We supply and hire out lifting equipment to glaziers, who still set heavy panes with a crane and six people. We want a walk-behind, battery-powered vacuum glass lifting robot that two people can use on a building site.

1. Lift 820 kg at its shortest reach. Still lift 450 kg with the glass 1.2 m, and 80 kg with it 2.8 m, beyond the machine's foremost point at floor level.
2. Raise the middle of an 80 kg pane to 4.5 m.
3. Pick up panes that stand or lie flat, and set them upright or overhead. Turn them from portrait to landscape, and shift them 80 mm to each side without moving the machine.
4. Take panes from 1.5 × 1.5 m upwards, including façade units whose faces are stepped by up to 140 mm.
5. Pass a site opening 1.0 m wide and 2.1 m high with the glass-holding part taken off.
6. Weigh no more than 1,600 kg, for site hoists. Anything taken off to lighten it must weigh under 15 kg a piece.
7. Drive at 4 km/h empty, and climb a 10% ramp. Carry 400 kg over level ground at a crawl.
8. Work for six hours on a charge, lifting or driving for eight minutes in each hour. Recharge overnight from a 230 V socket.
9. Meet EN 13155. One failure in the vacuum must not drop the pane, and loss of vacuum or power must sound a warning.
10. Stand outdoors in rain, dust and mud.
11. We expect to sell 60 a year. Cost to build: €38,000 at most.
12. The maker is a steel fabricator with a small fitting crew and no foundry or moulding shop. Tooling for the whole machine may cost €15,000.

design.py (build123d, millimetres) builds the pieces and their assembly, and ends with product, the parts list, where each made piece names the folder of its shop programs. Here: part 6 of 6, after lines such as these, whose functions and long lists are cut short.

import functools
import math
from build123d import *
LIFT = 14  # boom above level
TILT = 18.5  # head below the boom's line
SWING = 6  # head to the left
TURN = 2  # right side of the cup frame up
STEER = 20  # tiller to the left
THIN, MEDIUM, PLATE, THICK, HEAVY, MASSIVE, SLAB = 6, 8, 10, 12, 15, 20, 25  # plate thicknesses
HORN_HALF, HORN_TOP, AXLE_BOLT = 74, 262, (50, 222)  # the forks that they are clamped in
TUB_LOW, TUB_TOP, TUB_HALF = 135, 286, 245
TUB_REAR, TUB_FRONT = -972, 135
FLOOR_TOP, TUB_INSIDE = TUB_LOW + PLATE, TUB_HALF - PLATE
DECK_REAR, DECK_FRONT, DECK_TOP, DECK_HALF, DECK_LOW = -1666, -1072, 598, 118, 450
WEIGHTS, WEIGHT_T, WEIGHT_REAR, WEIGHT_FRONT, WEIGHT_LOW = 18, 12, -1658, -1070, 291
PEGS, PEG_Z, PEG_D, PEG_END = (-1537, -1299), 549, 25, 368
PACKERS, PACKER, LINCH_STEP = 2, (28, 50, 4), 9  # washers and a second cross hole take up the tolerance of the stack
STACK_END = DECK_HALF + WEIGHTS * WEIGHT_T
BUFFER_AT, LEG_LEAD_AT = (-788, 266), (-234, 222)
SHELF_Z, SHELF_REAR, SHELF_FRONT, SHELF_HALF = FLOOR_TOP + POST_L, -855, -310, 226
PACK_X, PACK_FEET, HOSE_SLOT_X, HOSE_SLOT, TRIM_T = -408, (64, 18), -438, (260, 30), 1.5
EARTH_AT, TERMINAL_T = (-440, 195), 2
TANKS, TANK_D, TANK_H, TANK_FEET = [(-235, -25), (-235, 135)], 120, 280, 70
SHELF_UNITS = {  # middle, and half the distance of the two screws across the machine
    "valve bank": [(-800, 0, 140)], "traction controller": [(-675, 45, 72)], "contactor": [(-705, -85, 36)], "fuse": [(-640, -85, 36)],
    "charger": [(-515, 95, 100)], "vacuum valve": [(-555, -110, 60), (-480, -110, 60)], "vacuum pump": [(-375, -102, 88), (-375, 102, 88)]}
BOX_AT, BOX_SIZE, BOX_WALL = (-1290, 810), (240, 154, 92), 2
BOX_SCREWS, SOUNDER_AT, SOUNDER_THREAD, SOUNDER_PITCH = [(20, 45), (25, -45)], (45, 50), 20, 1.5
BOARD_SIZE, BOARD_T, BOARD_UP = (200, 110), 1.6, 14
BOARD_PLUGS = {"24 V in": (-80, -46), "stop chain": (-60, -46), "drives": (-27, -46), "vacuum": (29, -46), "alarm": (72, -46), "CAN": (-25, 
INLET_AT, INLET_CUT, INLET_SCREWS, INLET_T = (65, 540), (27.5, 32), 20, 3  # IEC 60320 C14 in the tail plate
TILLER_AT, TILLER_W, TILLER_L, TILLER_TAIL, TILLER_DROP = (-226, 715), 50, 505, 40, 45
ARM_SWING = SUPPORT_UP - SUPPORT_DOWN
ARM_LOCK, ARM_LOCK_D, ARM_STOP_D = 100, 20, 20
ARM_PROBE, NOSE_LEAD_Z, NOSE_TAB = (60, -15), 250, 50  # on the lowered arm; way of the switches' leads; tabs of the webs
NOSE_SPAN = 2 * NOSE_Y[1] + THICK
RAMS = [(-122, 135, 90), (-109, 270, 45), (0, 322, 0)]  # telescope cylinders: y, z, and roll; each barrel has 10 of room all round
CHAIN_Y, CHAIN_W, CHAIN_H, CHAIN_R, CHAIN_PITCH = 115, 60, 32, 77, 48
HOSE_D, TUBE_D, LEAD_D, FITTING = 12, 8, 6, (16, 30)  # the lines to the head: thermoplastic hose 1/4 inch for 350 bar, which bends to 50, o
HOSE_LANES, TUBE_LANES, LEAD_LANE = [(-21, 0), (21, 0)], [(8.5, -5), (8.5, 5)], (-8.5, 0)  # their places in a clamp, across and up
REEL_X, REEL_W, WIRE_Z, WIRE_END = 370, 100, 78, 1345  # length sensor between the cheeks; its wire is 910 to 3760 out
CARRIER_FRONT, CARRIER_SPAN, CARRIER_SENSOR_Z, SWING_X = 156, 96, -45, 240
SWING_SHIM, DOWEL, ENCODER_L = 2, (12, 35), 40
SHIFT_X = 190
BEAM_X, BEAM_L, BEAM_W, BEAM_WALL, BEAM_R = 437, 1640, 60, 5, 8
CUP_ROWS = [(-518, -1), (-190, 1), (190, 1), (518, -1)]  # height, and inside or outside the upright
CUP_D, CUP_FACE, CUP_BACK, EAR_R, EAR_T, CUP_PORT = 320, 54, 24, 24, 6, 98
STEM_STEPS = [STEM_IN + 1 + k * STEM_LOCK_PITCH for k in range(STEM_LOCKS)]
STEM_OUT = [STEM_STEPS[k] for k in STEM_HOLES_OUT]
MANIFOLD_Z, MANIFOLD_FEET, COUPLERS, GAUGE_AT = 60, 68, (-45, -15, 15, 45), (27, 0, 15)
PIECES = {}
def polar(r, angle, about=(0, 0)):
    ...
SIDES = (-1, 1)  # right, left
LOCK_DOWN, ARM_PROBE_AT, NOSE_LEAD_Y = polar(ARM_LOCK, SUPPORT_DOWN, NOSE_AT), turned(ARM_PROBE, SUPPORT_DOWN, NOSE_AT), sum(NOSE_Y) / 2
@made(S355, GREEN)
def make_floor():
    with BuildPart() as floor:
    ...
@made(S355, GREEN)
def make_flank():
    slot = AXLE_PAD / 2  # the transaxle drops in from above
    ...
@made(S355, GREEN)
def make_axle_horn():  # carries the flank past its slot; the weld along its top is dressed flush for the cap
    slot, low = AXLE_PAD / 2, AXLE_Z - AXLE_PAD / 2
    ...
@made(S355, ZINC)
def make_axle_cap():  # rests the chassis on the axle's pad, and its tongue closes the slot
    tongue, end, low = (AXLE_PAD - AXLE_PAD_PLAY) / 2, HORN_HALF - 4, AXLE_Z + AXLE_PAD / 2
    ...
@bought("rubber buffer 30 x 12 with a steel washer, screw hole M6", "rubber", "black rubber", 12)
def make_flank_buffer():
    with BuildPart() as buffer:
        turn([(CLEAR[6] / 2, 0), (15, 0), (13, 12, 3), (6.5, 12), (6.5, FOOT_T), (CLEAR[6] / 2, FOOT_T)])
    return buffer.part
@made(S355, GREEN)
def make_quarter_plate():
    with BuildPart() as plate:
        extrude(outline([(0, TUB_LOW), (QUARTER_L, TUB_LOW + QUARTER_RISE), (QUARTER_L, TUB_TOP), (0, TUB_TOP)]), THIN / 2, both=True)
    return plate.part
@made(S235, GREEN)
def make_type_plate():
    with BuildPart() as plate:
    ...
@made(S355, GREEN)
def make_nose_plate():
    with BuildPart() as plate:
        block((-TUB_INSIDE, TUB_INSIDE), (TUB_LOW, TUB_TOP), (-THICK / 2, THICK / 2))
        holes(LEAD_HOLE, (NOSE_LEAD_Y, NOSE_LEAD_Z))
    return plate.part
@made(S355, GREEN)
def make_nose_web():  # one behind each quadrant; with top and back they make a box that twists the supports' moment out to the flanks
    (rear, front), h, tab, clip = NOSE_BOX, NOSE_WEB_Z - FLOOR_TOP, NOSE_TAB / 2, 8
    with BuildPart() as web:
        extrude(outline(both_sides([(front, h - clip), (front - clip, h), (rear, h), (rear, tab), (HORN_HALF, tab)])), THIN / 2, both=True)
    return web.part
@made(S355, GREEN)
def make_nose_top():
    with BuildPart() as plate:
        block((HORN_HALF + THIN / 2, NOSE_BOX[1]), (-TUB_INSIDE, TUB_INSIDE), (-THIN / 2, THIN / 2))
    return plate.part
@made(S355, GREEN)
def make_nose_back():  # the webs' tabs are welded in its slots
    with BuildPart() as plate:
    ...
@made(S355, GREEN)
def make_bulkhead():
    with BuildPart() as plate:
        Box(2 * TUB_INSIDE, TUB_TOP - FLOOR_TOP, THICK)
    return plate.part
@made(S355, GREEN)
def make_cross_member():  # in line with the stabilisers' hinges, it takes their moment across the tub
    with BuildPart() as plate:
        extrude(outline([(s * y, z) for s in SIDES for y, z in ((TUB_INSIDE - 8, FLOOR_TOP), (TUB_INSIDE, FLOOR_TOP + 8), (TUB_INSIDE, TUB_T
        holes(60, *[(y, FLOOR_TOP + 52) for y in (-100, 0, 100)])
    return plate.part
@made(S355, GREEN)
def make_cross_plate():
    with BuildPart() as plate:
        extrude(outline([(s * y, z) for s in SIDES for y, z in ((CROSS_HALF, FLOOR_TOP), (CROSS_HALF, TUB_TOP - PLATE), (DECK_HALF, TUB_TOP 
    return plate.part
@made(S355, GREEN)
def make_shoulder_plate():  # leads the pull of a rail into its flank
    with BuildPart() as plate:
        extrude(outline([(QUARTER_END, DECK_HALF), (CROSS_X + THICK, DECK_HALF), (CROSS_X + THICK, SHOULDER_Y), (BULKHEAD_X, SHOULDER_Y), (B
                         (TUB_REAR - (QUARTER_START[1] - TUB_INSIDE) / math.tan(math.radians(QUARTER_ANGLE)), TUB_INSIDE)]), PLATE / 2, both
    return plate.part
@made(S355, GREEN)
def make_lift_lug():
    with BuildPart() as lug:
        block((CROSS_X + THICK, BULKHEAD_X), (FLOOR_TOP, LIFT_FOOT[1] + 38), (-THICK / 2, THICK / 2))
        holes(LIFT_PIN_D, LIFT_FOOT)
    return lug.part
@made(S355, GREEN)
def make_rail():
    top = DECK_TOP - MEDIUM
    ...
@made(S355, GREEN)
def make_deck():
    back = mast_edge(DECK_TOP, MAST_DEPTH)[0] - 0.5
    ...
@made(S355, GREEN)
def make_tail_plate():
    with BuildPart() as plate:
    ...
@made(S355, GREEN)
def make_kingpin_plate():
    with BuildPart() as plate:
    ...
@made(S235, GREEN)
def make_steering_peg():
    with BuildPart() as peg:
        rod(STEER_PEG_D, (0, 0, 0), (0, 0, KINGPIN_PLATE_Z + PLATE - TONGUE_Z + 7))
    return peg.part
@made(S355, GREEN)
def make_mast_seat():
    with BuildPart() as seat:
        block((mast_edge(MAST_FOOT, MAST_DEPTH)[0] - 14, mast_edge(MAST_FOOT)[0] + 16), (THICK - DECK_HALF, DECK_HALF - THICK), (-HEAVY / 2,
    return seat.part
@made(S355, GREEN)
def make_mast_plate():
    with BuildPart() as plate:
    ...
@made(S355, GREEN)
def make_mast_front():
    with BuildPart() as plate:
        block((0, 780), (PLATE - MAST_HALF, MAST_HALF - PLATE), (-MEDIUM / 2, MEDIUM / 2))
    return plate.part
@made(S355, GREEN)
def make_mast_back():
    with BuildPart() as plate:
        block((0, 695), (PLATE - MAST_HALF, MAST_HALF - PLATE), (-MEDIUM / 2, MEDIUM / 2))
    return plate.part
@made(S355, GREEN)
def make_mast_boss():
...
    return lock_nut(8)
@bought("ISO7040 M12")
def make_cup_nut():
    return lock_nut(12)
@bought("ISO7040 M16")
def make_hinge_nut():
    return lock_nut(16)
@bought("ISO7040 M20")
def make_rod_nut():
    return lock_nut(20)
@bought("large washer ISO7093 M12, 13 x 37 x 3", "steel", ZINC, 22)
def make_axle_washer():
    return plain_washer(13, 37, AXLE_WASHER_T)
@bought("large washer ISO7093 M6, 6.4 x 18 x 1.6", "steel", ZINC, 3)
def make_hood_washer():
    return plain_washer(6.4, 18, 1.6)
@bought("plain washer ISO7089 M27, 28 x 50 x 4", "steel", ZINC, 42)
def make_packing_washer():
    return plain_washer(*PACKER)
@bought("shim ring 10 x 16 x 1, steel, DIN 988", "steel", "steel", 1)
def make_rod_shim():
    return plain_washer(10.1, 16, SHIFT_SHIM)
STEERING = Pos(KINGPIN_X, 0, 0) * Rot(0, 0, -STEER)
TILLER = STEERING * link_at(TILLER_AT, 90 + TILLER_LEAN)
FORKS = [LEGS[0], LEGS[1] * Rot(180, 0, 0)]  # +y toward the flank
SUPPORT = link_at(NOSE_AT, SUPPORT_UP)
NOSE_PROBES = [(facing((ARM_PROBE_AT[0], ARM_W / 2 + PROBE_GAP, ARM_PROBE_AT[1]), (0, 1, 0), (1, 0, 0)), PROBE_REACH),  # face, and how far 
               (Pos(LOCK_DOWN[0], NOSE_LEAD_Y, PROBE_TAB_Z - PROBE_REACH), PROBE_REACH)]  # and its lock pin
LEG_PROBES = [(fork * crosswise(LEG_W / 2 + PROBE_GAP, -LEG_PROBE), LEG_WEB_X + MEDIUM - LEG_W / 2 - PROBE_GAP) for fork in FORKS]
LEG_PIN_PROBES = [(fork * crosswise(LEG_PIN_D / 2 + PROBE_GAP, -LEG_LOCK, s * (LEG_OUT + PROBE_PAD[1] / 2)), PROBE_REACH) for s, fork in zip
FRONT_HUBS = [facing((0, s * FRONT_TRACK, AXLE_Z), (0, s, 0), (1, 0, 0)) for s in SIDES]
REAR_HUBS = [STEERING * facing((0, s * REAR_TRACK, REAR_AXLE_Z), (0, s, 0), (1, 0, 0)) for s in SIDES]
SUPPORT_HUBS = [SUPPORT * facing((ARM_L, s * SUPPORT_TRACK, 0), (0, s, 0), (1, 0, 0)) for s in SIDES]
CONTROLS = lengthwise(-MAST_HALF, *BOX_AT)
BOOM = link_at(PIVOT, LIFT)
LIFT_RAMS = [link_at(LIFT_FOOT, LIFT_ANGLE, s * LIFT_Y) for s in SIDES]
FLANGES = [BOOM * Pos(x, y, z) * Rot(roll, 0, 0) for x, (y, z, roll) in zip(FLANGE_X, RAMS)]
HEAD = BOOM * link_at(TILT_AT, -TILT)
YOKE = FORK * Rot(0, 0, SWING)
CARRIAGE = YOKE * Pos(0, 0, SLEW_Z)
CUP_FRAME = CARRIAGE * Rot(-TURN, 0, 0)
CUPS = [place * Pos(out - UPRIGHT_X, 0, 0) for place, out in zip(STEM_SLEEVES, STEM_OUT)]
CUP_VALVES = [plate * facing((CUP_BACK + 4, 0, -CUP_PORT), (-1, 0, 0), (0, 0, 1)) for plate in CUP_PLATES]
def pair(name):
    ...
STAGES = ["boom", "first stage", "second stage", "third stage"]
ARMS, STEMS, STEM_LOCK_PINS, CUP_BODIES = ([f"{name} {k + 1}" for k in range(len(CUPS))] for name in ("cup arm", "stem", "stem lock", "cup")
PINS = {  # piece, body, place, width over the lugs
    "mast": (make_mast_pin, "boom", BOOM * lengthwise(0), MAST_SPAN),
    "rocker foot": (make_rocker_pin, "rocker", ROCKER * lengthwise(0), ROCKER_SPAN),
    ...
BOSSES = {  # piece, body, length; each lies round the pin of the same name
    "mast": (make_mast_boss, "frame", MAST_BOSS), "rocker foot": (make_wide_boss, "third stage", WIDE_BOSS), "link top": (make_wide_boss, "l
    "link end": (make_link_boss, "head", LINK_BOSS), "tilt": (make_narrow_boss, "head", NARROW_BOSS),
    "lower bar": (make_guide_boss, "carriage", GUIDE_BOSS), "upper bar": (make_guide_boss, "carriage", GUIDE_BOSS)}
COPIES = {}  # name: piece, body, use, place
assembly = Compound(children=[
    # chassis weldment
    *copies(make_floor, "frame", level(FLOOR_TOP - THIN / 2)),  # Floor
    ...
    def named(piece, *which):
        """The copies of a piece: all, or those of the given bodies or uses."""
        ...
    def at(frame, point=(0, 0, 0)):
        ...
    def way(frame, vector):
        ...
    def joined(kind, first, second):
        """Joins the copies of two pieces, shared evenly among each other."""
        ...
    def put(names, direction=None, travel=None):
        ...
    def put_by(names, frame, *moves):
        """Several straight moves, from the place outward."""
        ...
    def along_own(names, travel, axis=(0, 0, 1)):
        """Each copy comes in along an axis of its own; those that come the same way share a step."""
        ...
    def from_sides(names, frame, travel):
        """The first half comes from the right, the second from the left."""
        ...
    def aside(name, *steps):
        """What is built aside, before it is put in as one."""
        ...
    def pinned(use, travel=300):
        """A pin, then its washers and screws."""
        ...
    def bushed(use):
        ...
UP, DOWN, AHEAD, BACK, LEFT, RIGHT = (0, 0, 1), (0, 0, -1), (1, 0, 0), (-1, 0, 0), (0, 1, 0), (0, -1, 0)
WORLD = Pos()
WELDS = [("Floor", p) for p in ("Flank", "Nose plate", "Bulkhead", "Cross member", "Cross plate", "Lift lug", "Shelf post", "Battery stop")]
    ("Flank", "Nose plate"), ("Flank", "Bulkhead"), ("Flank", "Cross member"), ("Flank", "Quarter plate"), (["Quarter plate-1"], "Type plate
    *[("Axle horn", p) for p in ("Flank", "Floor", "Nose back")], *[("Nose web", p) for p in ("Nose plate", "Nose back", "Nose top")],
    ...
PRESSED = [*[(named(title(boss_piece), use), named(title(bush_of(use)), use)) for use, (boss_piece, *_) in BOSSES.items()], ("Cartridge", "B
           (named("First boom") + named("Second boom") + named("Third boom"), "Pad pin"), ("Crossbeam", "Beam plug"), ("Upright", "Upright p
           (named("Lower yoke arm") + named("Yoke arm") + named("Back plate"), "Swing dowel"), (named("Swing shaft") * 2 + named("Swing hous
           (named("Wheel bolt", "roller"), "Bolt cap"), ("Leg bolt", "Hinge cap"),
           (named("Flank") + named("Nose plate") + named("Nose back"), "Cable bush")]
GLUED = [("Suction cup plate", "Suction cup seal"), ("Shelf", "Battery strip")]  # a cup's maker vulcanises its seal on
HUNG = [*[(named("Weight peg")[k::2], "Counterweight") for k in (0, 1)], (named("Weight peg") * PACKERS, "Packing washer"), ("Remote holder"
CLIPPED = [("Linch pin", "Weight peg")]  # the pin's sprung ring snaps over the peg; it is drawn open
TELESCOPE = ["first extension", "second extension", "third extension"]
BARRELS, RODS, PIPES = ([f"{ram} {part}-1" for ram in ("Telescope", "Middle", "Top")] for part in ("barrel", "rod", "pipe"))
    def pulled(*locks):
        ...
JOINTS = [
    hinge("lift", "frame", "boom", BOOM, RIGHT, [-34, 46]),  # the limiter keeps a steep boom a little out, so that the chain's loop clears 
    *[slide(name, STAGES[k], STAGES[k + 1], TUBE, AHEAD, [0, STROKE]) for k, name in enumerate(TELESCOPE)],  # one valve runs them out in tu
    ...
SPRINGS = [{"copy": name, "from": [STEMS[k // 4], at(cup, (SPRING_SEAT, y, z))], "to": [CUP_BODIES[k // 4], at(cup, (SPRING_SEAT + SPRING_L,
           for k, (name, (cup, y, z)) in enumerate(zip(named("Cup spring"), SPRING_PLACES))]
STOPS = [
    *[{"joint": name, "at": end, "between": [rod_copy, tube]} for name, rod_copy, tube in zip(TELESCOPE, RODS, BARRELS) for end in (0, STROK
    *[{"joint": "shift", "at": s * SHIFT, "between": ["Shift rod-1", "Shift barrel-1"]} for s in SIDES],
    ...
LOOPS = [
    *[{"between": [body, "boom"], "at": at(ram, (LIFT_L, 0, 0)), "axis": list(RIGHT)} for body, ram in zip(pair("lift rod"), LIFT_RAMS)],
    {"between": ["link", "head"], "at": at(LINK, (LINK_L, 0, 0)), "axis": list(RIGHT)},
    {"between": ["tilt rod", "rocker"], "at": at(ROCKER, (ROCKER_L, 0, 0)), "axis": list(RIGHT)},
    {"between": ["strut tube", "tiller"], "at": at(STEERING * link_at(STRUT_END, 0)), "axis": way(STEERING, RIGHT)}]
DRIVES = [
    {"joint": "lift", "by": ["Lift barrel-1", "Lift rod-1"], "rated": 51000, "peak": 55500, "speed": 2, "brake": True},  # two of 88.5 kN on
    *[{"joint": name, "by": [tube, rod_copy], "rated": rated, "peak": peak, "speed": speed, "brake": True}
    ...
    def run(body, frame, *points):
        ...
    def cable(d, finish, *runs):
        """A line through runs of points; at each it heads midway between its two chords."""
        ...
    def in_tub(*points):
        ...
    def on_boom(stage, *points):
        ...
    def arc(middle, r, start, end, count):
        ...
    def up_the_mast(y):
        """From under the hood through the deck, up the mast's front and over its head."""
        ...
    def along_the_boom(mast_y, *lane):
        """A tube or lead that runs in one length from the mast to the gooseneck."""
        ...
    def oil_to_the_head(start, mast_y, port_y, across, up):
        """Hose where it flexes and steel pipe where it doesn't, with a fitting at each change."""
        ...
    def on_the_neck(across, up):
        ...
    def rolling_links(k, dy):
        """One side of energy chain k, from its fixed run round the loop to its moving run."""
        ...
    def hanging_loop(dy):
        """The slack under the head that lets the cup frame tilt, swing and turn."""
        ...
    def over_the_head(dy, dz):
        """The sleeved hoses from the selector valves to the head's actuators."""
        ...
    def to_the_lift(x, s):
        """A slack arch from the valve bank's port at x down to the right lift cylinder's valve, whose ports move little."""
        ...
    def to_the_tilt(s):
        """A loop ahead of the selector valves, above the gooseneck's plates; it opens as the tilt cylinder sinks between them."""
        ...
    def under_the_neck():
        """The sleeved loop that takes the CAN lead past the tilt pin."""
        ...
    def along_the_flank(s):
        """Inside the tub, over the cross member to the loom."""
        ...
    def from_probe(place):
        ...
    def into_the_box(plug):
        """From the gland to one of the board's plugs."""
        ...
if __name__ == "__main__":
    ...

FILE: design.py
    def coiled_tube(k):
        """A coiled vacuum tube from its manifold's coupling to cup k."""
        circuit, coupling = CUP_CIRCUITS[k]
        valve = CUP_FRAME.inverse() * CUP_VALVES[k] * Pos(0, 0, 40)
        side, row = math.copysign(1, valve.position.Y), math.copysign(1, valve.position.Z)
        mouth = Vector(BEAM_X + BEAM_W / 2 + THIN + 62, COUPLERS[coupling], SIDES[circuit] * MANIFOLD_Z)
        end = Vector(COIL_X - 25, side * 280, valve.position.Z - row * 40)
        start = Vector(COIL_X, side * 90, mouth.Z + (end.Z - mouth.Z) * 0.2)
        coil = Plane(start, z_dir=end - start, x_dir=(end - start).cross(Vector(0, 0, 1)).cross(end - start))
        turns = [coil.from_local_coords((*polar(COIL_R, 90 * n), (end - start).length * n / (4 * COIL_TURNS))) for n in range(4 * COIL_TURNS + 1)]
        behind = Vector(max(valve.position.X - 30, COIL_X - 22), valve.position.Y - side * 40, valve.position.Z)
        return cable(8, CIRCUIT_COLOURS[circuit], run("cup frame", CUP_FRAME, mouth, mouth + Vector(30, side * 6, 0), *turns), run(CUP_BODIES[k], CUP_FRAME, behind, valve.position))

    HOSE, RED_LEAD, SLEEVE, PIPE = "black rubber", "red plastic", "black fabric", "zinc steel"
    CIRCUIT_COLOURS = ["#d81e2c plastic", "#1f6fc4 plastic"]
    CUP_CIRCUITS = [(0, 0), (1, 1), (0, 1), (1, 0), (1, 2), (0, 3), (1, 3), (0, 2)]  # manifold and coupling: neighbouring cups hang on different circuits
    COIL_X, COIL_R, COIL_TURNS = 575, 24, 14
    PORT_Z, TANK_TOP, LOOM_END = SHELF_Z + THIN + 96, FLOOR_TOP + TANK_H + 14, (-852, -25, 418)

    # Electrics. Two 12.8 V batteries in series feed the 24 V supply, through the isolator and the 200 A fuse, on 35 mm2 leads.
    #   24 V, 200 A, behind the contactor: traction controller (transaxle motor 1200 W, 62 A, 185 A at its peak; brake 1.2 A) and power pack (2000 W, 110 A; start relay 1.5 A).
    #     The board lets one of the two run at a time.
    #   24 V, 5 A, a blade fuse for each vacuum circuit, always on, so that a stop doesn't drop the glass: its pump (1.3 A), through the contact of its own vacuum switch and no electronics.
    #   24 V, 10 A, blade fuse, always on: control board. It has a fuse each for its logic, the contactor and start relay, the beacon, the release valves (0.35 A each) and the supports' switches.
    #     The release valves get their plus only through the receiver's two-button relay, and their minus from the board: neither alone can vent a cup.
    #   9 V, from the cell on the board, through the isolator's auxiliary contact: the sounder (20 mA). Only the controller's pulses keep it quiet,
    #     so it sounds when vacuum, supply, a fuse or the controller fails. The controller measures the cell.
    #   24 V, 5 A, blade fuse, beside the CAN pair: valve bank, the head's selector valves (through the chains), traction controller, receiver, tiller head, and all sensors.
    #   230 V, 2 A, from the fused inlet in the tail: the charger, whose case and the chassis are earthed. Its 15 A reach the batteries through the 20 A fuse.
    #   5 V, 0.5 A, from the board's converter: its controller and CAN transceiver.
    #   The stop button and the receiver's stop relay each have two poles of the stop plug, and lie in series with the contactor's coil (0.6 A): they cut traction and hydraulics.
    #   The transmitter commands the six axes and the vacuum; the tiller head commands the travel, and its belly button reverses it.
    #   On CAN: boom and head inclinometers, length sensor, a pressure sensor on each lift barrel, swing and rotation encoders.
    #   On the supports' plug, fed with 24 V: six PNP switches, each on an input of its own. The support arm and each stabiliser have two: in place, and pinned.
    #     High means safe, so a cut or grounded lead locks; a support counts only while both are high, and after each was seen low with it folded.
    #   On the vacuum plug: both alarm contacts, each fed from its pump's fuse, high while the vacuum is good.
    # The limiter works out load and reach from pressure, angles and length, and stops every move that adds to the tipping moment:
    #   at the load chart with the support arm down and pinned; with it folded at 450 kg retracted, falling to no load at 1000 out;
    #   a load swung or shifted aside needs the stabilisers out; with a pane on the cups, travel is held to 0.3 m/s and ramped;
    #   a swung head cuts the load until the third stage keeps 1.5 to yield;
    #   a length under the retracted boom's counts as a broken wire, and leaves only retracting;
    #   the encoders end swing and rotation at their ranges, and swing at 70 to each side while the head is folded more than 60 below the boom;
    #   above 30 degrees, lifting and retracting stop unless the boom is out by 8 for each further degree: that draws the long chain's loop out of the tiller's sweep.
    CABLES = [
        # battery leads
        cable(11, RED_LEAD, in_tub((-712, 165, 384), (-702, 165, 408), (-678, 165, 418), (-654, 165, 408), (-644, 165, 384))),
        cable(11, RED_LEAD, in_tub((-712, -165, 384), (-740, -172, 412), (-810, -184, 412), (-900, -182, 400), (-970, -169, 392))),
        cable(11, RED_LEAD, in_tub((-970, -169, 378), (-900, -166, 385), (-800, -158, 436), (-710, -148, 462), (-660, -120, 456), (-640, -102, 418))),
        cable(11, RED_LEAD, in_tub((-640, -68, 418), (-640, -68, 470), (-652, -68, 502), (-684, -69, 506), (-705, -70, 476))),
        cable(11, RED_LEAD, in_tub((-705, -100, 476), (-706, -84, 520), (-690, -40, 528), (-656, -5, 485), (-645, 3, 431))),
        cable(11, RED_LEAD, in_tub((-705, -100, 476), (-670, -112, 518), (-590, -70, 520), (-490, 40, 490), (-446, 76, 448), (-438, 84, 380), (-428, 90, 327))),
        cable(11, HOSE, in_tub((-644, -165, 384), (-620, -158, 416), (-600, -105, 438), (-596, -20, 462), (-620, 18, 462), (-645, 31, 431))),
        cable(11, HOSE, in_tub((-645, 31, 431), (-612, 44, 468), (-520, 92, 476), (-458, 112, 462), (-438, 116, 420), (-438, 118, 370), (-444, 150, 283))),
        # transaxle motor and brake
        *[cable(9, finish, in_tub((-645, y, 431), (-612, y, 490), (-500, y - 30, 512), (-330, y - 30, 492), (-200, y - 5, 446), (-135, y + 5, 412), (-108, y + 12, 380))) for y, finish in ((59, RED_LEAD), (87, HOSE))],
        cable(6, HOSE, in_tub((-640, 102, 421), (-600, 130, 462), (-450, 165, 476), (-330, 178, 470), (-200, 178, 436), (-135, 165, 400), (-100, 155, 355))),
        # charger: mains lead with earth, earth wire to the chassis, and its output
        cable(8, HOSE, in_tub((DECK_REAR + 32, INLET_AT[0], INLET_AT[1] + 4), (-1490, 76, 545), (-1220, 80, 530), (-1120, 72, 440), (-1030, 56, 400), (-930, 54, 400), (-885, 110, 430), (-850, 180, 440), (-740, 200, 440), (-620, 198, 425), (-565, 175, 405))),
        cable(4, "green and yellow plastic", in_tub((-465, 150, 405), (-448, 150, 402), (-441, 162, 388), (EARTH_AT[0], EARTH_AT[1] - 20, SHELF_Z + THIN + 2.5))),
        cable(7, HOSE, in_tub((-565, 150, 415), (-590, 150, 430), (-620, 100, 505), (-625, -40, 490), (-630, -95, 445), (-640, -102, 418))),
        cable(7, HOSE, in_tub((-565, 20, 410), (-590, 22, 420), (-620, 28, 445), (-645, 31, 431))),
        # loom from the control box, its leads to the board's plugs, and its branches
        *[cable(6, HOSE, into_the_box(plug)) for plug in BOARD_PLUGS],
        cable(26, SLEEVE, run("frame", CONTROLS, (-55, -52, 40), (-55, -91, 45)),
              in_tub((-1310, -100, 654), (-1231, -100, 621), (-1133, -92, 615), (-1066, -56, 606), (-1030, -36, 545), (-985, -34, 462), (-920, -30, 425), LOOM_END)),
        *[cable(6, HOSE, in_tub(LOOM_END, (-862, -5, 455), (-830, 0, 492), (-770, 0, 492), *points)) for points in (
            [(-720, 20, 464), (-705, 45, 425)],  # traction controller
            [(-742, -8, 470), (-736, -22, 436), (-748, -25, 420)],  # valve bank
            [(-735, -50, 484), (-722, -80, 465)],  # contactor coil
            [(-690, -25, 454), (-665, -50, 419), (-650, -85, 410)],  # blade fuse
            [(-680, -20, 459), (-580, -45, 456), (-555, -77, 458)],  # vacuum switches and release valves
            [(-680, -14, 452), (-560, -30, 450), (-495, -45, 464), (-480, -77, 458)],
            [(-680, -8, 447), (-560, -20, 442), (-430, -6, 454), (-395, 20, 456), (-380, 45, 444)],  # the vacuum pumps' minus
            [(-680, -10, 466), (-560, -38, 474), (-450, -100, 474), (-400, -135, 460), (-380, -145, 444)],
            [(-680, -2, 440), (-560, -10, 434), (-465, -4, 424), (-438, 40, 385), (-425, 58, 335), (-412, 70, 322)])],  # start relay of the power pack
        *[cable(4, RED_LEAD, in_tub(*points)) for points in (  # each pump's plus: from its fuse to its vacuum switch, and on
            [(-622, -80, 400), (-600, -76, 412), (-584, -76, 436), (-570, -77, 442)], [(-540, -77, 442), (-515, -50, 444), (-450, 10, 440), (-408, 42, 426)],
            [(-622, -70, 398), (-590, -52, 410), (-530, -50, 425), (-508, -70, 432), (-495, -77, 432)], [(-465, -77, 436), (-445, -90, 436), (-425, -130, 428), (-403, -145, 424)])],
        cable(4, HOSE, in_tub((-980, -170, 404), (-965, -169, 426), (-938, -162, 449), (-900, -152, 456), (-866, -122, 440), (-860, -60, 424), LOOM_END)),  # the isolator's auxiliary contact
        cable(4, HOSE, run("frame", CONTROLS, (SOUNDER_AT[0], 12 - BOX_SIZE[1] / 2, SOUNDER_AT[1]), (SOUNDER_AT[0] + 4, -50, 52), (BOARD_PLUGS["alarm"][0], -44, 44), (*BOARD_PLUGS["alarm"], BOARD_UP + 11))),  # sounder
        cable(5, HOSE, in_tub((-1112, 86, 590), (-1100, 80, 560), (-1050, 50, 530), (-940, 30, 470), (-880, 0, 425), LOOM_END)),  # beacon
        cable(6, HOSE, in_tub((-1262, 100, 683), (-1235, 98, 640), (-1160, 70, 625), (-1110, 50, 595), (-1070, 48, 500), (-940, 20, 450), LOOM_END)),  # receiver: CAN, and the pairs of its stop and release relays
        cable(6, HOSE, in_tub((-1224, 85, 850), (-1163, 72, 870), (-1129, 64, 855), (-1095, 56, 745), (-1060, 50, 690), (-1035, 48, 560), (-940, 40, 485), LOOM_END)),  # stop button; its pair goes on in the loom to the stop plug
        cable(8, HOSE, run("tiller", TILLER, (TILLER_L + 30, 0, 12), (TILLER_L - 60, 0, 12), (60, 0, 15), (-30, 0, 15)), run("steering", STEERING, (-196, 0, 640), (-160, -10, 608), (-100, -50, 604)),
              in_tub((-1500, -90, 604), (-1410, -100, 625), (-1358, -100, 675)), run("frame", CONTROLS, (-60, -91, 45)), into_the_box("CAN")),  # tiller head
        cable(5, HOSE, in_tub(LOOM_END, (-880, 20, 470), (-905, 90, 520), (-926, 130, 570), (-935, 138, 620), (-950, 142, 760), (-985, 142, 884), (-1025, 142, 1029), (-1060, 142, 1170)),
              on_boom(0, (200, 132, 80), (-60, 110, 90), (-195, 86, 96), (-231, 62, 112), (-236, -30, 195), (-238, -70, 270), (-222, -80, 312), (-197, -80, 300))),  # boom angle sensor
        # the limiter's other sensors, and the length sensor's wire
        cable(5, HOSE, in_tub(LOOM_END, (-868, -14, 470)), up_the_mast(-14)[:-3], on_boom(0, (125, -14, -40), (170, -12, 35), (250, -4, 70), (REEL_X - REEL_W / 2, 0, 75))),
        cable(1, "stainless steel", on_boom(0, (REEL_X + REEL_W / 2 + 16, 0, WIRE_Z)), on_boom(3, *[(WIRE_END - back, y, WIRE_Z) for back, y in ((70, 0), (45, 0), (14, 5.5), (3, 6), (0, 0), (3, -6), (14, -5.5), (45, -1))])),
        *[cable(5, HOSE, run(body, ram, (LIFT_PORT[0] - 46, 0, LIFT_PORT[1]), (50, -s * 6, -54), (46, -s * 26, -53), (72, -s * 48, -46)), in_tub((-912, s * 50, 330), (-900, s * 28 - 12, 395), LOOM_END))
          for s, body, ram in zip(SIDES, pair("lift barrel"), LIFT_RAMS)],
        *[cable(4, HOSE, from_probe(place), in_tub(*[(x, s * y, z) for x, y, z in rise], *[(LEG_LEAD_AT[0] + dx, s * y, LEG_LEAD_AT[1]) for y in (TUB_HALF + 10, TUB_INSIDE - 2)], (-242, s * 218, 240)), along_the_flank(s))
          for probes, dx, rise in ((LEG_PROBES, -2.3, [(-234, 330, 196), (-236, 290, 214)]), (LEG_PIN_PROBES, 2.3, [(-244, 338, 146), (-234, 310, 180), (-231, 280, 212)])) for s, (place, _) in zip(SIDES, probes)],
        *[cable(4, HOSE, from_probe(place), in_tub(*rise, *[(x, NOSE_LEAD_Y + dy, NOSE_LEAD_Z) for x in (TUB_FRONT + 25, TUB_FRONT, HORN_HALF)],
                                                   (45, 110, 268), (-20, 185, 272), (-100, 200, 268), (-170, 218, 268), (-230, 220, 270)), along_the_flank(1))
          for (place, _), dy, rise in zip(NOSE_PROBES, (2.5, -2.5), ([(294, 84, 172), (250, 84, 232)], [(318, 69, 244)]))],
        cable(LEAD_D, HOSE, on_boom(3, (971, 0, 588), (952, 30, 600), (975, 98, 590), (1060, 108, 500), (1150, 113, 466)), on_the_neck(*LEAD_LANE),
              on_boom(3, (1270, 100, 440), (1345, 86, 360), (1385, 84, 280), (1392, 84, 150), (1405, 58, 106)), under_the_neck(), run("head", HEAD, (90, 0, -86), (97, 0, CARRIER_SENSOR_Z - 18))),
        cable(22, SLEEVE, under_the_neck()),
        cable(5, HOSE, over_the_head(0, -14), run("yoke", YOKE, (48, 58, 148), (74, 24, 132), (80, 4, 106), (80, 0, READ_HEAD[2][1]))),

        cable(5, HOSE, over_the_head(0, 14), run("yoke", YOKE, (135, 35, 212), (270, 0, 252)),
              run("carriage", CARRIAGE, (345, -45, 236), (358, -135, 205), (360, -208, 110), (352, -208, -120), (320, -178, -176), (WORM_X, WORM_Y, WORM_LOW - ENCODER_L))),
        cable(2, "stainless steel", run("arm lock", SUPPORT, (ARM_LOCK, -NOSE_SPAN / 2 - 8, 0)), in_tub((215, -135, 200), (175, -128, 165), (TUB_FRONT + 15, -NOSE_SPAN / 2, 250))),  # lanyard of the lock pin
        # hydraulics: pump to valve bank, lift, telescope and head
        *[cable(13, HOSE, in_tub((HOSE_SLOT_X, y, 295), (HOSE_SLOT_X, y, 440), (-470, y, 496), (-580, y + 30, 535), (-700, 40 + s * 12, 540), (-775 + s * 14, 72, 520), (-800 + s * 16, 75, PORT_Z))) for s, y in ((1, -22), (-1, -6))],
        *[to_the_lift(x, s) for x, s in ((-784, -1), (-816, 1))],
        *[cable(13, HOSE, run("right lift barrel", LIFT_RAMS[0], (x, LIFT_VALVE_HALF, -52), (x + 6, 70, -58)), run("left lift barrel", LIFT_RAMS[1], (x + 6, -70, -58), (x, -LIFT_VALVE_HALF, -52))) for x in (130, 154)],
        *[cable(13, HOSE, in_tub((x, -25, PORT_Z), (x - 12, y, 512 + rise)), up_the_mast(y), on_boom(0, (-70, y - 15, 42), (-140, end + 72, 14), *[(48 * u - 205, end + 36 * (1 - v), 41 + 32 * v) for u, v in arc((0, 0), 1, 270, 90, 4)], (-145, end, 73)))
          for x, rise, y, end in ((-816, 0, -23, RAMS[0][0] + 14), (-784, 16, -37, RAMS[0][0] - 14))],
        *[line for x, rise, y, port_y, lane in zip((-816, -784), (0, 16), (-3, 35), (66, 38), HOSE_LANES) for line in oil_to_the_head(in_tub((x, 25, PORT_Z), (x - 12, (25 + y) / 2, 512 + rise)), y, port_y, *lane)],
        cable(LEAD_D, HOSE, in_tub(LOOM_END, (-868, 0, 470)), along_the_boom(7, *LEAD_LANE), on_boom(3, (935, 122, 516), (946, 104, 560), (940, 60, 592), (942, 18, 590), (971, 0, 588))),  # selector valves
        *[rolling_links(k, s * (CHAIN_W - CHAIN_H) / 2) for k in (0, 1) for s in SIDES],
        # steel pipes that feed each telescope cylinder through the rod of the one before
        cable(8, PIPE, on_boom(1, (1168, -128, 135), (1148, -158, 141), (1100, -164, 160), (985, -160, 192), (872, -159, 232), (846, -159, 264), (866, -159, 298), (1000, -160, 307), (1081, -162, 307), (1110, -146, 303))),
        cable(8, PIPE, on_boom(1, (1178, -124, 142), (1172, -146, 175), (1160, -162, 230), (1152, -156, 287), (1132, -142, 303))),
        cable(8, PIPE, on_boom(2, (1256, -118, 278), (1222, -120, 326), (1170, -98, 348), (1080, -62, 348), (870, -42, 352))),
        cable(8, PIPE, on_boom(2, (1276, -114, 280), (1272, -106, 335), (1254, -72, 360), (1226, -35, 357))),
        # head
        *[to_the_tilt(s) for s in SIDES],
        cable(38, SLEEVE, over_the_head(0, 0), run("yoke", YOKE, (135, 35, 200), (270, 0, 242)), run("carriage", CARRIAGE, (342, -45, 228), (348, -100, 222))),  # it stays 35 behind the turning crossbeam
        *[cable(9, HOSE, over_the_head(s * 6, -10), run("yoke", YOKE, *[(x + s * 5, y, z) for x, y, z in ((50, 5, 165), (69, -48, 148), (74, -70, 105), (77, -82, 62))], port))
          for s, port in zip(SIDES, SWING_PORTS)],  # down ahead of the tilt link
        *[cable(9, HOSE, over_the_head(s * 6, 0), run("yoke", YOKE, (130, 35 + s * 6, 192), (198, s * 20, 178)),
                run("carriage", YOKE, *[(SHIFT_X + SHIFT_PORTS[0], s * SHIFT_PORTS[1], z) for z in (125, 95, SHIFT_VALVE_TOP)])) for s in SIDES],
        *[cable(9, HOSE, over_the_head(s * 6, 10), run("yoke", YOKE, (135, 35 + s * 6, 207), (270, s * 6, 249)),
                run("carriage", CARRIAGE, (342 + s * 6, -45, 233), (346 + s * 6, -105, 228), (324 + s * 12, -150, 204), (WORM_X + 14 + s * 12, WORM_Y, 160))) for s in SIDES],
        # vacuum: pump, tank, valve block and the line to the manifold, twice
        *[cable(8, finish, in_tub((-375, pump + 50, 461), (-350, pump + 48, 486), (-290, (pump + 48 + y) / 2, 488), (x - 12, y, 470), (x, y, TANK_TOP)))
          for finish, (x, y), (_, pump, _) in zip(CIRCUIT_COLOURS, TANKS, SHELF_UNITS["vacuum pump"])],
        cable(8, CIRCUIT_COLOURS[0], in_tub((*TANKS[0], TANK_TOP), (-243, -42, 468), (-320, -112, 486), (-420, -128, 488), (-465, -138, 486), (-480, -142, 461))),
        cable(8, CIRCUIT_COLOURS[1], in_tub((*TANKS[1], TANK_TOP), (-243, 115, 474), (-290, 10, 500), (-420, -110, 500), (-525, -138, 494), (-555, -142, 461))),
        *[cable(TUBE_D, CIRCUIT_COLOURS[k], in_tub((x, -108, 446), (x - 20, -100, 490), (-640, -45 + 10 * k, 538), (-800, 8 + 9 * k, 552)), along_the_boom(15 + 8.5 * k, across, up),
                on_boom(3, (960, 112, 498 - up), (1100, 113 + up, 455)), on_the_neck(across, up), on_boom(3, (1300, 120 + up, 420), (1395, 136 + up, 335)), hanging_loop(up), run("cup frame", CUP_FRAME, *end))
          for k, ((across, up), x, end) in enumerate(zip(TUBE_LANES, (-480, -555), ([(496, -5, -MANIFOLD_Z - 15)], [(496, 70, -95), (496, 90, -30), (496, 75, 30), (496, 50, MANIFOLD_Z - 15)])))],
        cable(34, SLEEVE, hanging_loop(0)),
        *[coiled_tube(k) for k in range(len(CUPS))]]

    def unit(name, *bodies):
        """The copies that are bought as one unit: all, or those of the given bodies."""
        return [copy for piece, words in PIECES.items() if words.get("bought") == name for copy in named(piece, *bodies)]

    def half(piece, k, *which):
        """The right (0) or left (1) half of a piece's copies."""
        names = named(piece, *which)
        return names[k * len(names) // 2:(k + 1) * len(names) // 2]

    def from_halves(collar_name):
        return from_sides(collar_name, BOOM, 90)

    def into_collars(piece):
        """Two of them lie behind the first cylinder's rod: one comes in over it, the other past its end."""
        names = named(piece)
        past, over = names.pop(6), names.pop(2)
        return put_by([over], BOOM, (0, -17, 0), (0, -110, 70)) + put_by([past], BOOM, (0, -17, 0), (14, 0, 0), (0, -110, 0)) + along_own(names, 120)

    def with_pads(k):
        """Stage k gets its heel pads, and carries the saddles and shims of the mouth in with it."""
        saddle_name, shim_name = (f"{STAGES[k].split()[0].capitalize()} {piece}" for piece in ("saddle", "shim"))
        return along_own(named("Pad pin", STAGES[k]), 12) + along_own(named("Side pad", STAGES[k]), 10) + along_own(saddle_name, 20, DOWN) + along_own(shim_name, 10, DOWN)

    def flange_screws(k):
        screws = named("Flange screw", "telescope")[2 * k:2 * k + 2]
        return put_by(screws, FLANGES[k], (-35, 0, 0), (0, 0, 120))

    def telescope_cylinder(k):
        return put([BARRELS[k], RODS[k], PIPES[k]], way(BOOM, BACK), 180) + flange_screws(k) + put(named("Rod sleeve", STAGES[k + 1])[1:], way(BOOM, AHEAD), 65)

    def stem_unit(body, cup):
        """The springs stand on their seats, and the cup squeezes them until its bolt goes in."""
        return aside(body, put(named("Stem", body)), along_own(named("Spring seat", body), 20, LEFT), along_own(named("Cup spring", body), 50), put(unit(CUP, cup), way(CUP_FRAME, AHEAD), 60),
                     along_own(named("Cup valve", cup), 20), along_own(named("Cup bolt", cup), 90), along_own(named("Cup nut", cup), 25))

    def upright_unit(k):
        body, rows = pair("upright")[k], ARMS[k * len(CUP_ROWS):(k + 1) * len(CUP_ROWS)]
        sleeves = [step for row in rows for step in aside(row, put(named("Upright sleeve", row)), put(named("Stem sleeve", row), way(CUP_FRAME, AHEAD), 100), along_own(named("Lever boss", row), 10))]
        threaded = [step for n, s, travel in ((1, -1, 500), (2, 1, 500), (0, -1, 200), (3, 1, 200)) for step in put([f"@{rows[n]}"], way(CUP_FRAME, (0, 0, s)), travel)]
        return aside(body, put(named("Upright", body)), put(named("Beam sleeve", body), way(CUP_FRAME, BACK), 20), along_own(named("Lever boss", body), 10), sleeves, threaded)

    OUT, OVER = way(BOOM, AHEAD), way(BOOM, UP)
    CHASSIS = [
        put("Floor"), from_sides("Flank", WORLD, 30), put(named("Bulkhead") + named("Cross member") + named("Cross plate"), UP, 200),
        aside("nose", put("Nose plate"), put("Nose web", BACK, 20), put("Nose top", UP, 20), put("Nose back", BACK, 20)), put(["@nose"], UP, 200), put("Axle horn", UP, 200),
        put(named("Lift lug") + named("Shelf post") + named("Battery stop") + named("Hood tab"), UP, 250), put("Rail", BACK, 100), from_sides("Quarter plate", WORLD, 150), along_own("Type plate", 10),
        put("Shoulder plate", UP, 340), put("Switch plate", UP, 200),
        put(named("Mast seat") + named("Kingpin plate"), UP, 320), put("Steering peg", UP, 200), put("Tail plate", UP, 160), put("Mast plate", UP, 320), along_own(named("Mast front") + named("Mast back"), 900, AHEAD),
        put("Deck", BACK, 250), along_own("Weight peg", 30), put("Quadrant", AHEAD, 30), along_own("Arm stop", 260), put("Switch tab", AHEAD, 60),
        *[put(half("Lower leg plate", k) + half("Upper leg plate", k), way(FORKS[k], RIGHT), 40) for k in (0, 1)], along_own("Leg stop", 100, RIGHT), put("Leg web", AHEAD, 30),
        put(named("Switch pad")[:2], AHEAD, 60), put(named("Switch pad")[2:], DOWN, 60), bushed("mast")]
    RUNNING_GEAR = [
        along_own("Cable bush", 15), along_own(named("Proximity switch", "legs"), 30), along_own(named("Switch nut", "legs"), 15),
        put(unit(TRANSAXLE), UP, 400), put("Axle cap", UP, 60), along_own("Axle screw", 50),
        *[aside(name, put(half("Mudguard web", k)), put(half("Mudguard", k), UP, 20)) + put([f"@{name}"], UP, 300) for k, name in enumerate(pair("mudguard"))], along_own(named("Button screw", "mudguard"), 20),
        along_own("Flank buffer", 10), along_own(named("Unit screw", "buffers"), 15),
        aside("cartridge", put("Cartridge"), along_own("Bearing cup", 40), put(["Bearing cone-1"], DOWN, 40), put(["Kingpin seal-1"], DOWN, 15)),
        put(["@cartridge"], DOWN, 200), along_own(named("Mounting screw", "cartridge"), 30), along_own(named("Grease nipple", "frame"), 150),
        aside("kingpin", put("Kingpin"), along_own("Rear axle", 220), put("Steering tongue", UP, 270)), put(["@kingpin"], DOWN, 300),
        put("Cone spacer", UP, 210), put("Cone shim", UP, 120), put(["Bearing cone-2"], UP, 120), put(["Kingpin seal-2"], UP, 100), put("Dust ring", UP, 100), along_own("Key", 30),
        aside("steering head", put("Steering block"), from_sides("Tiller bracket", STEERING, 60), along_own("Tiller stop", 80), put("Remote holder", UP, 20)),
        put(["@steering head"], UP, 90), put("Kingpin cap", UP, 20), along_own("Kingpin screw", 80),
        aside("tiller", put("Tiller"), along_own("Strut lug", 20), along_own(named("Short strut bolt", "lug"), 80), along_own(named("Strut nut", "lug"), 25),
              put(unit(TILLER_HEAD), way(TILLER, AHEAD), 70), along_own(named("Button screw", "tiller"), 20)),
        put(["@tiller"], way(TILLER, AHEAD), 130), along_own(named("Hinge bolt", "tiller"), 100), along_own(named("Hinge nut", "tiller"), 40),
        aside("strut", put(unit(GAS_SPRING)), along_own("Strut spacer", 10)), put(["@strut"], way(STEERING, BACK), 80),
        along_own("Long strut bolt", 90), along_own(named("Short strut bolt", "eyes"), 80), along_own(named("Strut nut", "eyes"), 25),
        *[put(unit(REAR_WHEEL)[k::2], way(hub, UP), 110) for k, hub in enumerate(REAR_HUBS)],
        along_own(named("Axle washer", "rear"), 10), along_own(named("Wheel bolt", "rear"), 25),
        *[put(unit(FRONT_WHEEL)[k::2], way(hub, UP), 120) for k, hub in enumerate(FRONT_HUBS)], along_own(named("Wheel bolt", "front"), 25),
        *[aside(body, put(half("Stabiliser", k)), along_own(half("Roller axle", k), 20), along_own(half("Roller", k), 110), along_own(half("Axle washer", k, "roller"), 10), along_own(half("Wheel bolt", k, "roller"), 25),
                along_own(half("Bolt cap", k), 15))
          + put([f"@{body}"], way(FORKS[k], BACK), 140) for k, body in enumerate(pair("stabiliser"))],
        along_own("Leg bolt", 115), along_own(named("Hinge nut", "legs"), 45), along_own("Hinge cap", 15), along_own(named("Lock pin", "legs"), 100),
        aside("support arm", put("Support arm"), along_own("Support axle", 300), *[put(unit(SUPPORT_WHEEL)[k::2], way(hub, UP), 100) for k, hub in enumerate(SUPPORT_HUBS)],
              along_own(named("Axle washer", "support"), 10), along_own(named("Wheel bolt", "support"), 25))]
    SUPPORT_ARM = [
        put_by(named("Proximity switch", "nose")[:1], WORLD, (0, 20, 0), (0, 0, -50)), put_by(named("Switch nut", "nose")[:1], WORLD, (0, 16, 0), (0, 0, -50)),
        put(named("Proximity switch", "nose")[1:], UP, 160), put(named("Switch nut", "nose")[1:], UP, 160),
        put(["@support arm"], way(SUPPORT, AHEAD), 260), pinned("nose", 240), along_own("Arm lock pin", 260)]
    POWER = [
        put(["Battery-1"], UP, 250), put(["Battery-2"], UP, 250), put(named("Power pack") + named("Vacuum tank"), UP, 250), along_own(named("Unit screw", "floor"), 15),
        aside("shelf", put("Shelf"), put("Battery strip", DOWN, 10), put("Edge trim", UP, 10), put("Earth terminal", UP, 10),
              put([name for piece in SHELF_UNITS for name in named(piece.capitalize())], UP, 20), along_own(named("Unit screw", "shelf"), 15)),
        put(["@shelf"], UP, 80), along_own(named("Button screw", "shelf"), 20), along_own("Main switch", 20), along_own(named("Unit screw", "switch"), 15),
        along_own(named("Control box") + named("Radio receiver") + named("Stop station"), 20), along_own("Stop button", 20), along_own(named("Unit screw", "mast"), 15),
        along_own("Sounder", 15), along_own("Control board", 100), along_own("Board screw", 100), along_own("Control box lid", 40), along_own(named("Unit screw", "lid"), 15), along_own("Beacon", 20),
        along_own("Mains inlet", 40), along_own("Inlet screw", 12)]
    TELESCOPE_STAGES = [
        aside("third stage", put("Third boom"), put("Wire lug", way(BOOM, DOWN), 20), from_sides("Neck doubler", BOOM, 30), put("Torque tube", OUT, 30), from_sides("Gooseneck", BOOM, 30), put("Chain shelf", LEFT, 30), put("Valve bracket", LEFT, 30), along_own(named("Chain stud", "third stage"), 10),
              bushed("rocker foot"), with_pads(3)),
        aside("second stage", put("Second boom"), from_halves("Second collar"), put("Second yoke", OUT, 30), put("Chain arm", LEFT, 80), along_own(named("Chain stud", "second stage"), 30), put("Clamp bar", LEFT, 10), with_pads(2),
              put(unit(TOP_RAM), OVER, 60), flange_screws(2)),
        aside("first stage", put("First boom"), from_halves("First collar"), put("First yoke", OUT, 30), with_pads(1), along_own("Mouth pad", 10, DOWN), telescope_cylinder(1))]
    BOOM_UNIT = aside(
        "boom", put("Boom bottom"), put("Outer boom", OVER, 20), put("Boom top", OVER, 20), from_halves("Outer collar"), put("Boom cap", way(BOOM, BACK), 20), from_sides("Cheek", BOOM, 30), along_own("Cheek ring", 10),
        put("Ram lug", RIGHT, 90), put("Five hole plate", OVER, 30), put("Chain tray", LEFT, 30), along_own(named("Chain stud", "boom"), 30), along_own("Clamp post", 10),
        put("Hanger", way(BOOM, DOWN), 60), along_own(named("Grease nipple", "boom"), 10),
        put("Length sensor", way(BOOM, DOWN), 150), along_own(named("Unit screw", "length sensor"), 15), put("Canister", way(BOOM, DOWN), 40), along_own(named("Angle sensor", "boom"), 20), along_own(named("Unit screw", "fittings"), 15),
        telescope_cylinder(0), put("Holding valve", way(BOOM, DOWN), 20), along_own(named("Valve screw", "boom"), 60), *TELESCOPE_STAGES,
        put(["@first stage"], OUT, 1400), along_own(named("Line clamp", "boom"), 10), along_own(named("Clamp screw", "boom"), 45), put(["@second stage"], OUT, 1450), put(["@third stage"], OUT, 1560), along_own("Pad screw", 18), into_collars("Side screw"), into_collars("Side nut"),
        along_own(named("Rod sleeve")[::2], 50), along_own("Rod nut", 35), pinned("top rod", 150),
        put_by(unit(LONG_CHAIN), BOOM, (0, 0, 32), (0, 100, 0)), put_by(named("Unit screw", "chains")[:2], BOOM, (0, 0, 42), (0, 100, 0)),
        put(unit(SHORT_CHAIN), LEFT, 100), put_by(named("Unit screw", "chains")[2:], BOOM, (0, 0, 42), (0, 100, 0)),
        along_own(named("Line clamp", *STAGES[2:]), 10), along_own(named("Clamp screw", *STAGES[2:]), 45))
    HEAD_UNIT = [
        aside("carrier", put("Carrier face"), from_sides("Carrier plate", HEAD, 30), bushed("tilt"), bushed("link end"), put(named("Yoke arm") + named("Lower yoke arm"), way(HEAD, AHEAD), 50),
              put_by(named("Angle sensor", "head"), HEAD, (-5, 0, 0), (0, 0, -140)), along_own(named("Unit screw", "head"), 15)),
        aside("carriage", put("Carriage plate"), put("Carriage cheek", way(YOKE, BACK), 30), bushed("lower bar"), bushed("upper bar"),
              put(unit(SHIFT_RAM), way(YOKE, BACK), 100), along_own(named("Mounting screw", "shift barrel"), 30)),
        aside("yoke", put("Back plate"), from_sides("End plate", YOKE, 30), put("Hose guide", way(YOKE, UP), 20), along_own(named("Swing dowel", "yoke"), 45),
              along_own(named("Button screw", "end plates"), 20), put(["@carriage"], way(YOKE, AHEAD), 160),
              pinned("lower bar", 520), pinned("upper bar", 520), put("Rod shim", way(YOKE, AHEAD), 100), along_own("Rod screw", 40),
              put(unit(ACTUATOR), way(YOKE, BACK), 60), along_own(named("Flange screw", "actuator"), 35), put("Swing shim", way(YOKE, UP), 10)),
        put(["@carrier"], way(HEAD, AHEAD), 120), pinned("tilt", 150), put(["@yoke"], way(YOKE, AHEAD), 180), along_own(named("Swing dowel", "head"), 45), along_own("Yoke bolt", 45),
        put(unit(SLEW), way(YOKE, AHEAD), 30), along_own(named("Flange screw", "slew"), 40), put("Slew valve", way(YOKE, UP), 20), along_own(named("Valve screw", "carriage"), 40),
        aside("link", put(["Link-1"]), along_own(named("Wide boss", "link top"), 190), put(["Link-2"], LEFT, 30), along_own(named("Bush", "link top"), 40)),
        put(["@link"], way(HEAD, UP), 160), pinned("link end", 190), put(unit(TILT_RAM), OVER, 250), pinned("tilt foot", 150),
        from_sides("Rocker", BOOM, 30), *[pinned(use, 230) for use in ("rocker foot", "link top", "rocker top")], put("Head valve block", RIGHT, 30), along_own(named("Button screw", "valve block"), 20)]
    CUP_UNIT = [
        aside("crossbeam", put("Crossbeam"), put("Manifold plate", way(CUP_FRAME, AHEAD), 20), put("Hub tube", way(CUP_FRAME, BACK), 80), put("Hub plate", way(CUP_FRAME, BACK), 20)),
        put(["@crossbeam"], way(CUP_FRAME, AHEAD), 30), along_own(named("Flange screw", "hub"), 35),
        put("Manifold", way(CUP_FRAME, AHEAD), 20), along_own(named("Unit screw", "manifolds"), 15), along_own("Vacuum gauge", 15),
        *[upright_unit(k) + put([f"@{body}"], way(CUP_FRAME, (0, SIDES[k], 0)), 500) for k, body in enumerate(pair("upright"))],
        *[stem_unit(*bodies) for bodies in zip(STEMS, CUP_BODIES)], put([f"@{body}" for body in STEMS], way(CUP_FRAME, AHEAD), 320),
        along_own(named("Beam stop") + named("Stem stop"), 85), along_own("Stop nut", 25), along_own("Clamping lever", 30), along_own(named("Lock pin", "beam"), 100), along_own("Stem pin", 72),
        along_own(named("Beam plug") + named("Upright plug") + named("Stem plug"), 20)]
    COVERS = [
        put("Hood", UP, 300), along_own("Hood washer", 10), along_own(named("Unit screw", "hood"), 20),
        *[put(named("Counterweight")[n::WEIGHTS][k:k + 1], (0, SIDES[k], 0), PEG_END - DECK_HALF) for n in range(WEIGHTS) for k in (0, 1)],
        *[along_own(named("Packing washer")[4 * n:4 * n + 4], PEG_END - STACK_END) for n in range(PACKERS)], along_own("Linch pin", 50), put("Radio transmitter", UP, 80)]
    LIFT_CYLINDERS = [
        *[aside(body, put(unit(LIFT_RAM)[k::2]), along_own(half("Pressure sensor", k), 14)) + put([f"@{body}"], way(LIFT_RAMS[k], AHEAD), 150) for k, body in enumerate(pair("lift barrel"))],
        pinned("right foot", 200), pinned("left foot", 200)]
    ORDER = [step for steps in (*CHASSIS, *LIFT_CYLINDERS, *RUNNING_GEAR, *SUPPORT_ARM, *POWER, *COVERS, BOOM_UNIT, put(["@boom"], OVER, 150), pinned("mast", 200), pinned("lift", 260), *HEAD_UNIT, *CUP_UNIT)
             for step in steps]
    SUPPORT_LOCKS = ["arm lock", *pair("leg lock")]
    PAYLOAD, TOOL_POINT = 820, at(CUP_FRAME, (STEM_STEPS[0] + CUP_FACE, 0, 0))
    product = {
        "name": "Green Lifter GM820 glazing robot", "yearly": 60, "pieces": PIECES,
        "bodies": {body: [name for name in COPIES if COPIES[name][1] == body] for body in dict.fromkeys(entry[1] for entry in COPIES.values())},
        "joins": [join for kind, pairs in (("weld", WELDS), ("press", PRESSED), ("rests", HUNG), ("clamp", CLIPPED), ("glue", GLUED)) for first, second in pairs for join in joined(kind, first, second)],
        "joints": JOINTS, "stops": STOPS, "loops": LOOPS, "springs": SPRINGS, "drives": DRIVES,
        # The load chart, supports down, is 820 kg retracted, 550 at 950 out, 250 at 1900 and 100 at 2850; its top figure stands for it
        "tools": [{"on": "Crossbeam-1", "at": TOOL_POINT, "payload_kg": PAYLOAD}],
        "rolls": {"along": list(AHEAD), "wheels": [[body, tyre_copy] for end, piece in (("wheel", "Front tyre"), ("rear wheel", "Rear tyre")) for body, tyre_copy in zip(pair(end), named(piece))]},
        "cables": CABLES, "order": ORDER,
        "show": [
            {"move": {"steering": STEER, "swing": -SWING, "rotation": TURN, "lift": -LIFT, "tilt": TILT, **pulled(*STEM_LOCK_PINS)}, "seconds": 0.8},
            {"move": {"roll": 400, **{body: STEM_STEPS[3] - out for body, out in zip(STEMS, STEM_OUT)}}, "seconds": 0.7},
            {"move": {**pulled(*SUPPORT_LOCKS), **dict.fromkeys(STEM_LOCK_PINS, 0)}, "seconds": 0.3},
            {"move": {"support arm": ARM_SWING, **dict.fromkeys(pair("stabiliser"), 90)}, "seconds": 0.6},
            {"move": dict.fromkeys(SUPPORT_LOCKS, 0), "seconds": 0.3},
            {"move": {"lift": 20, "tilt": -15.5, "rotation": 90 + TURN, **dict.fromkeys(TELESCOPE, 500)}, "seconds": 1.5},
            {"move": {"swing": 30, "shift": 80}, "seconds": 0.7},
            {"move": {"swing": -SWING, "shift": 0, "lift": 36, "tilt": 58.5}, "seconds": 1},
            {"move": {"lift": 0, "tilt": 0, "rotation": 0, **dict.fromkeys(TELESCOPE, 0)}, "seconds": 1.3}],
        "spec": {"grams": 1260000, "volts": 24, "run_hours": 6,
                 "loads": [{"on": "Crossbeam-1", "newtons": round(PAYLOAD * 9.81), "way": list(DOWN), "at": TOOL_POINT}]}}
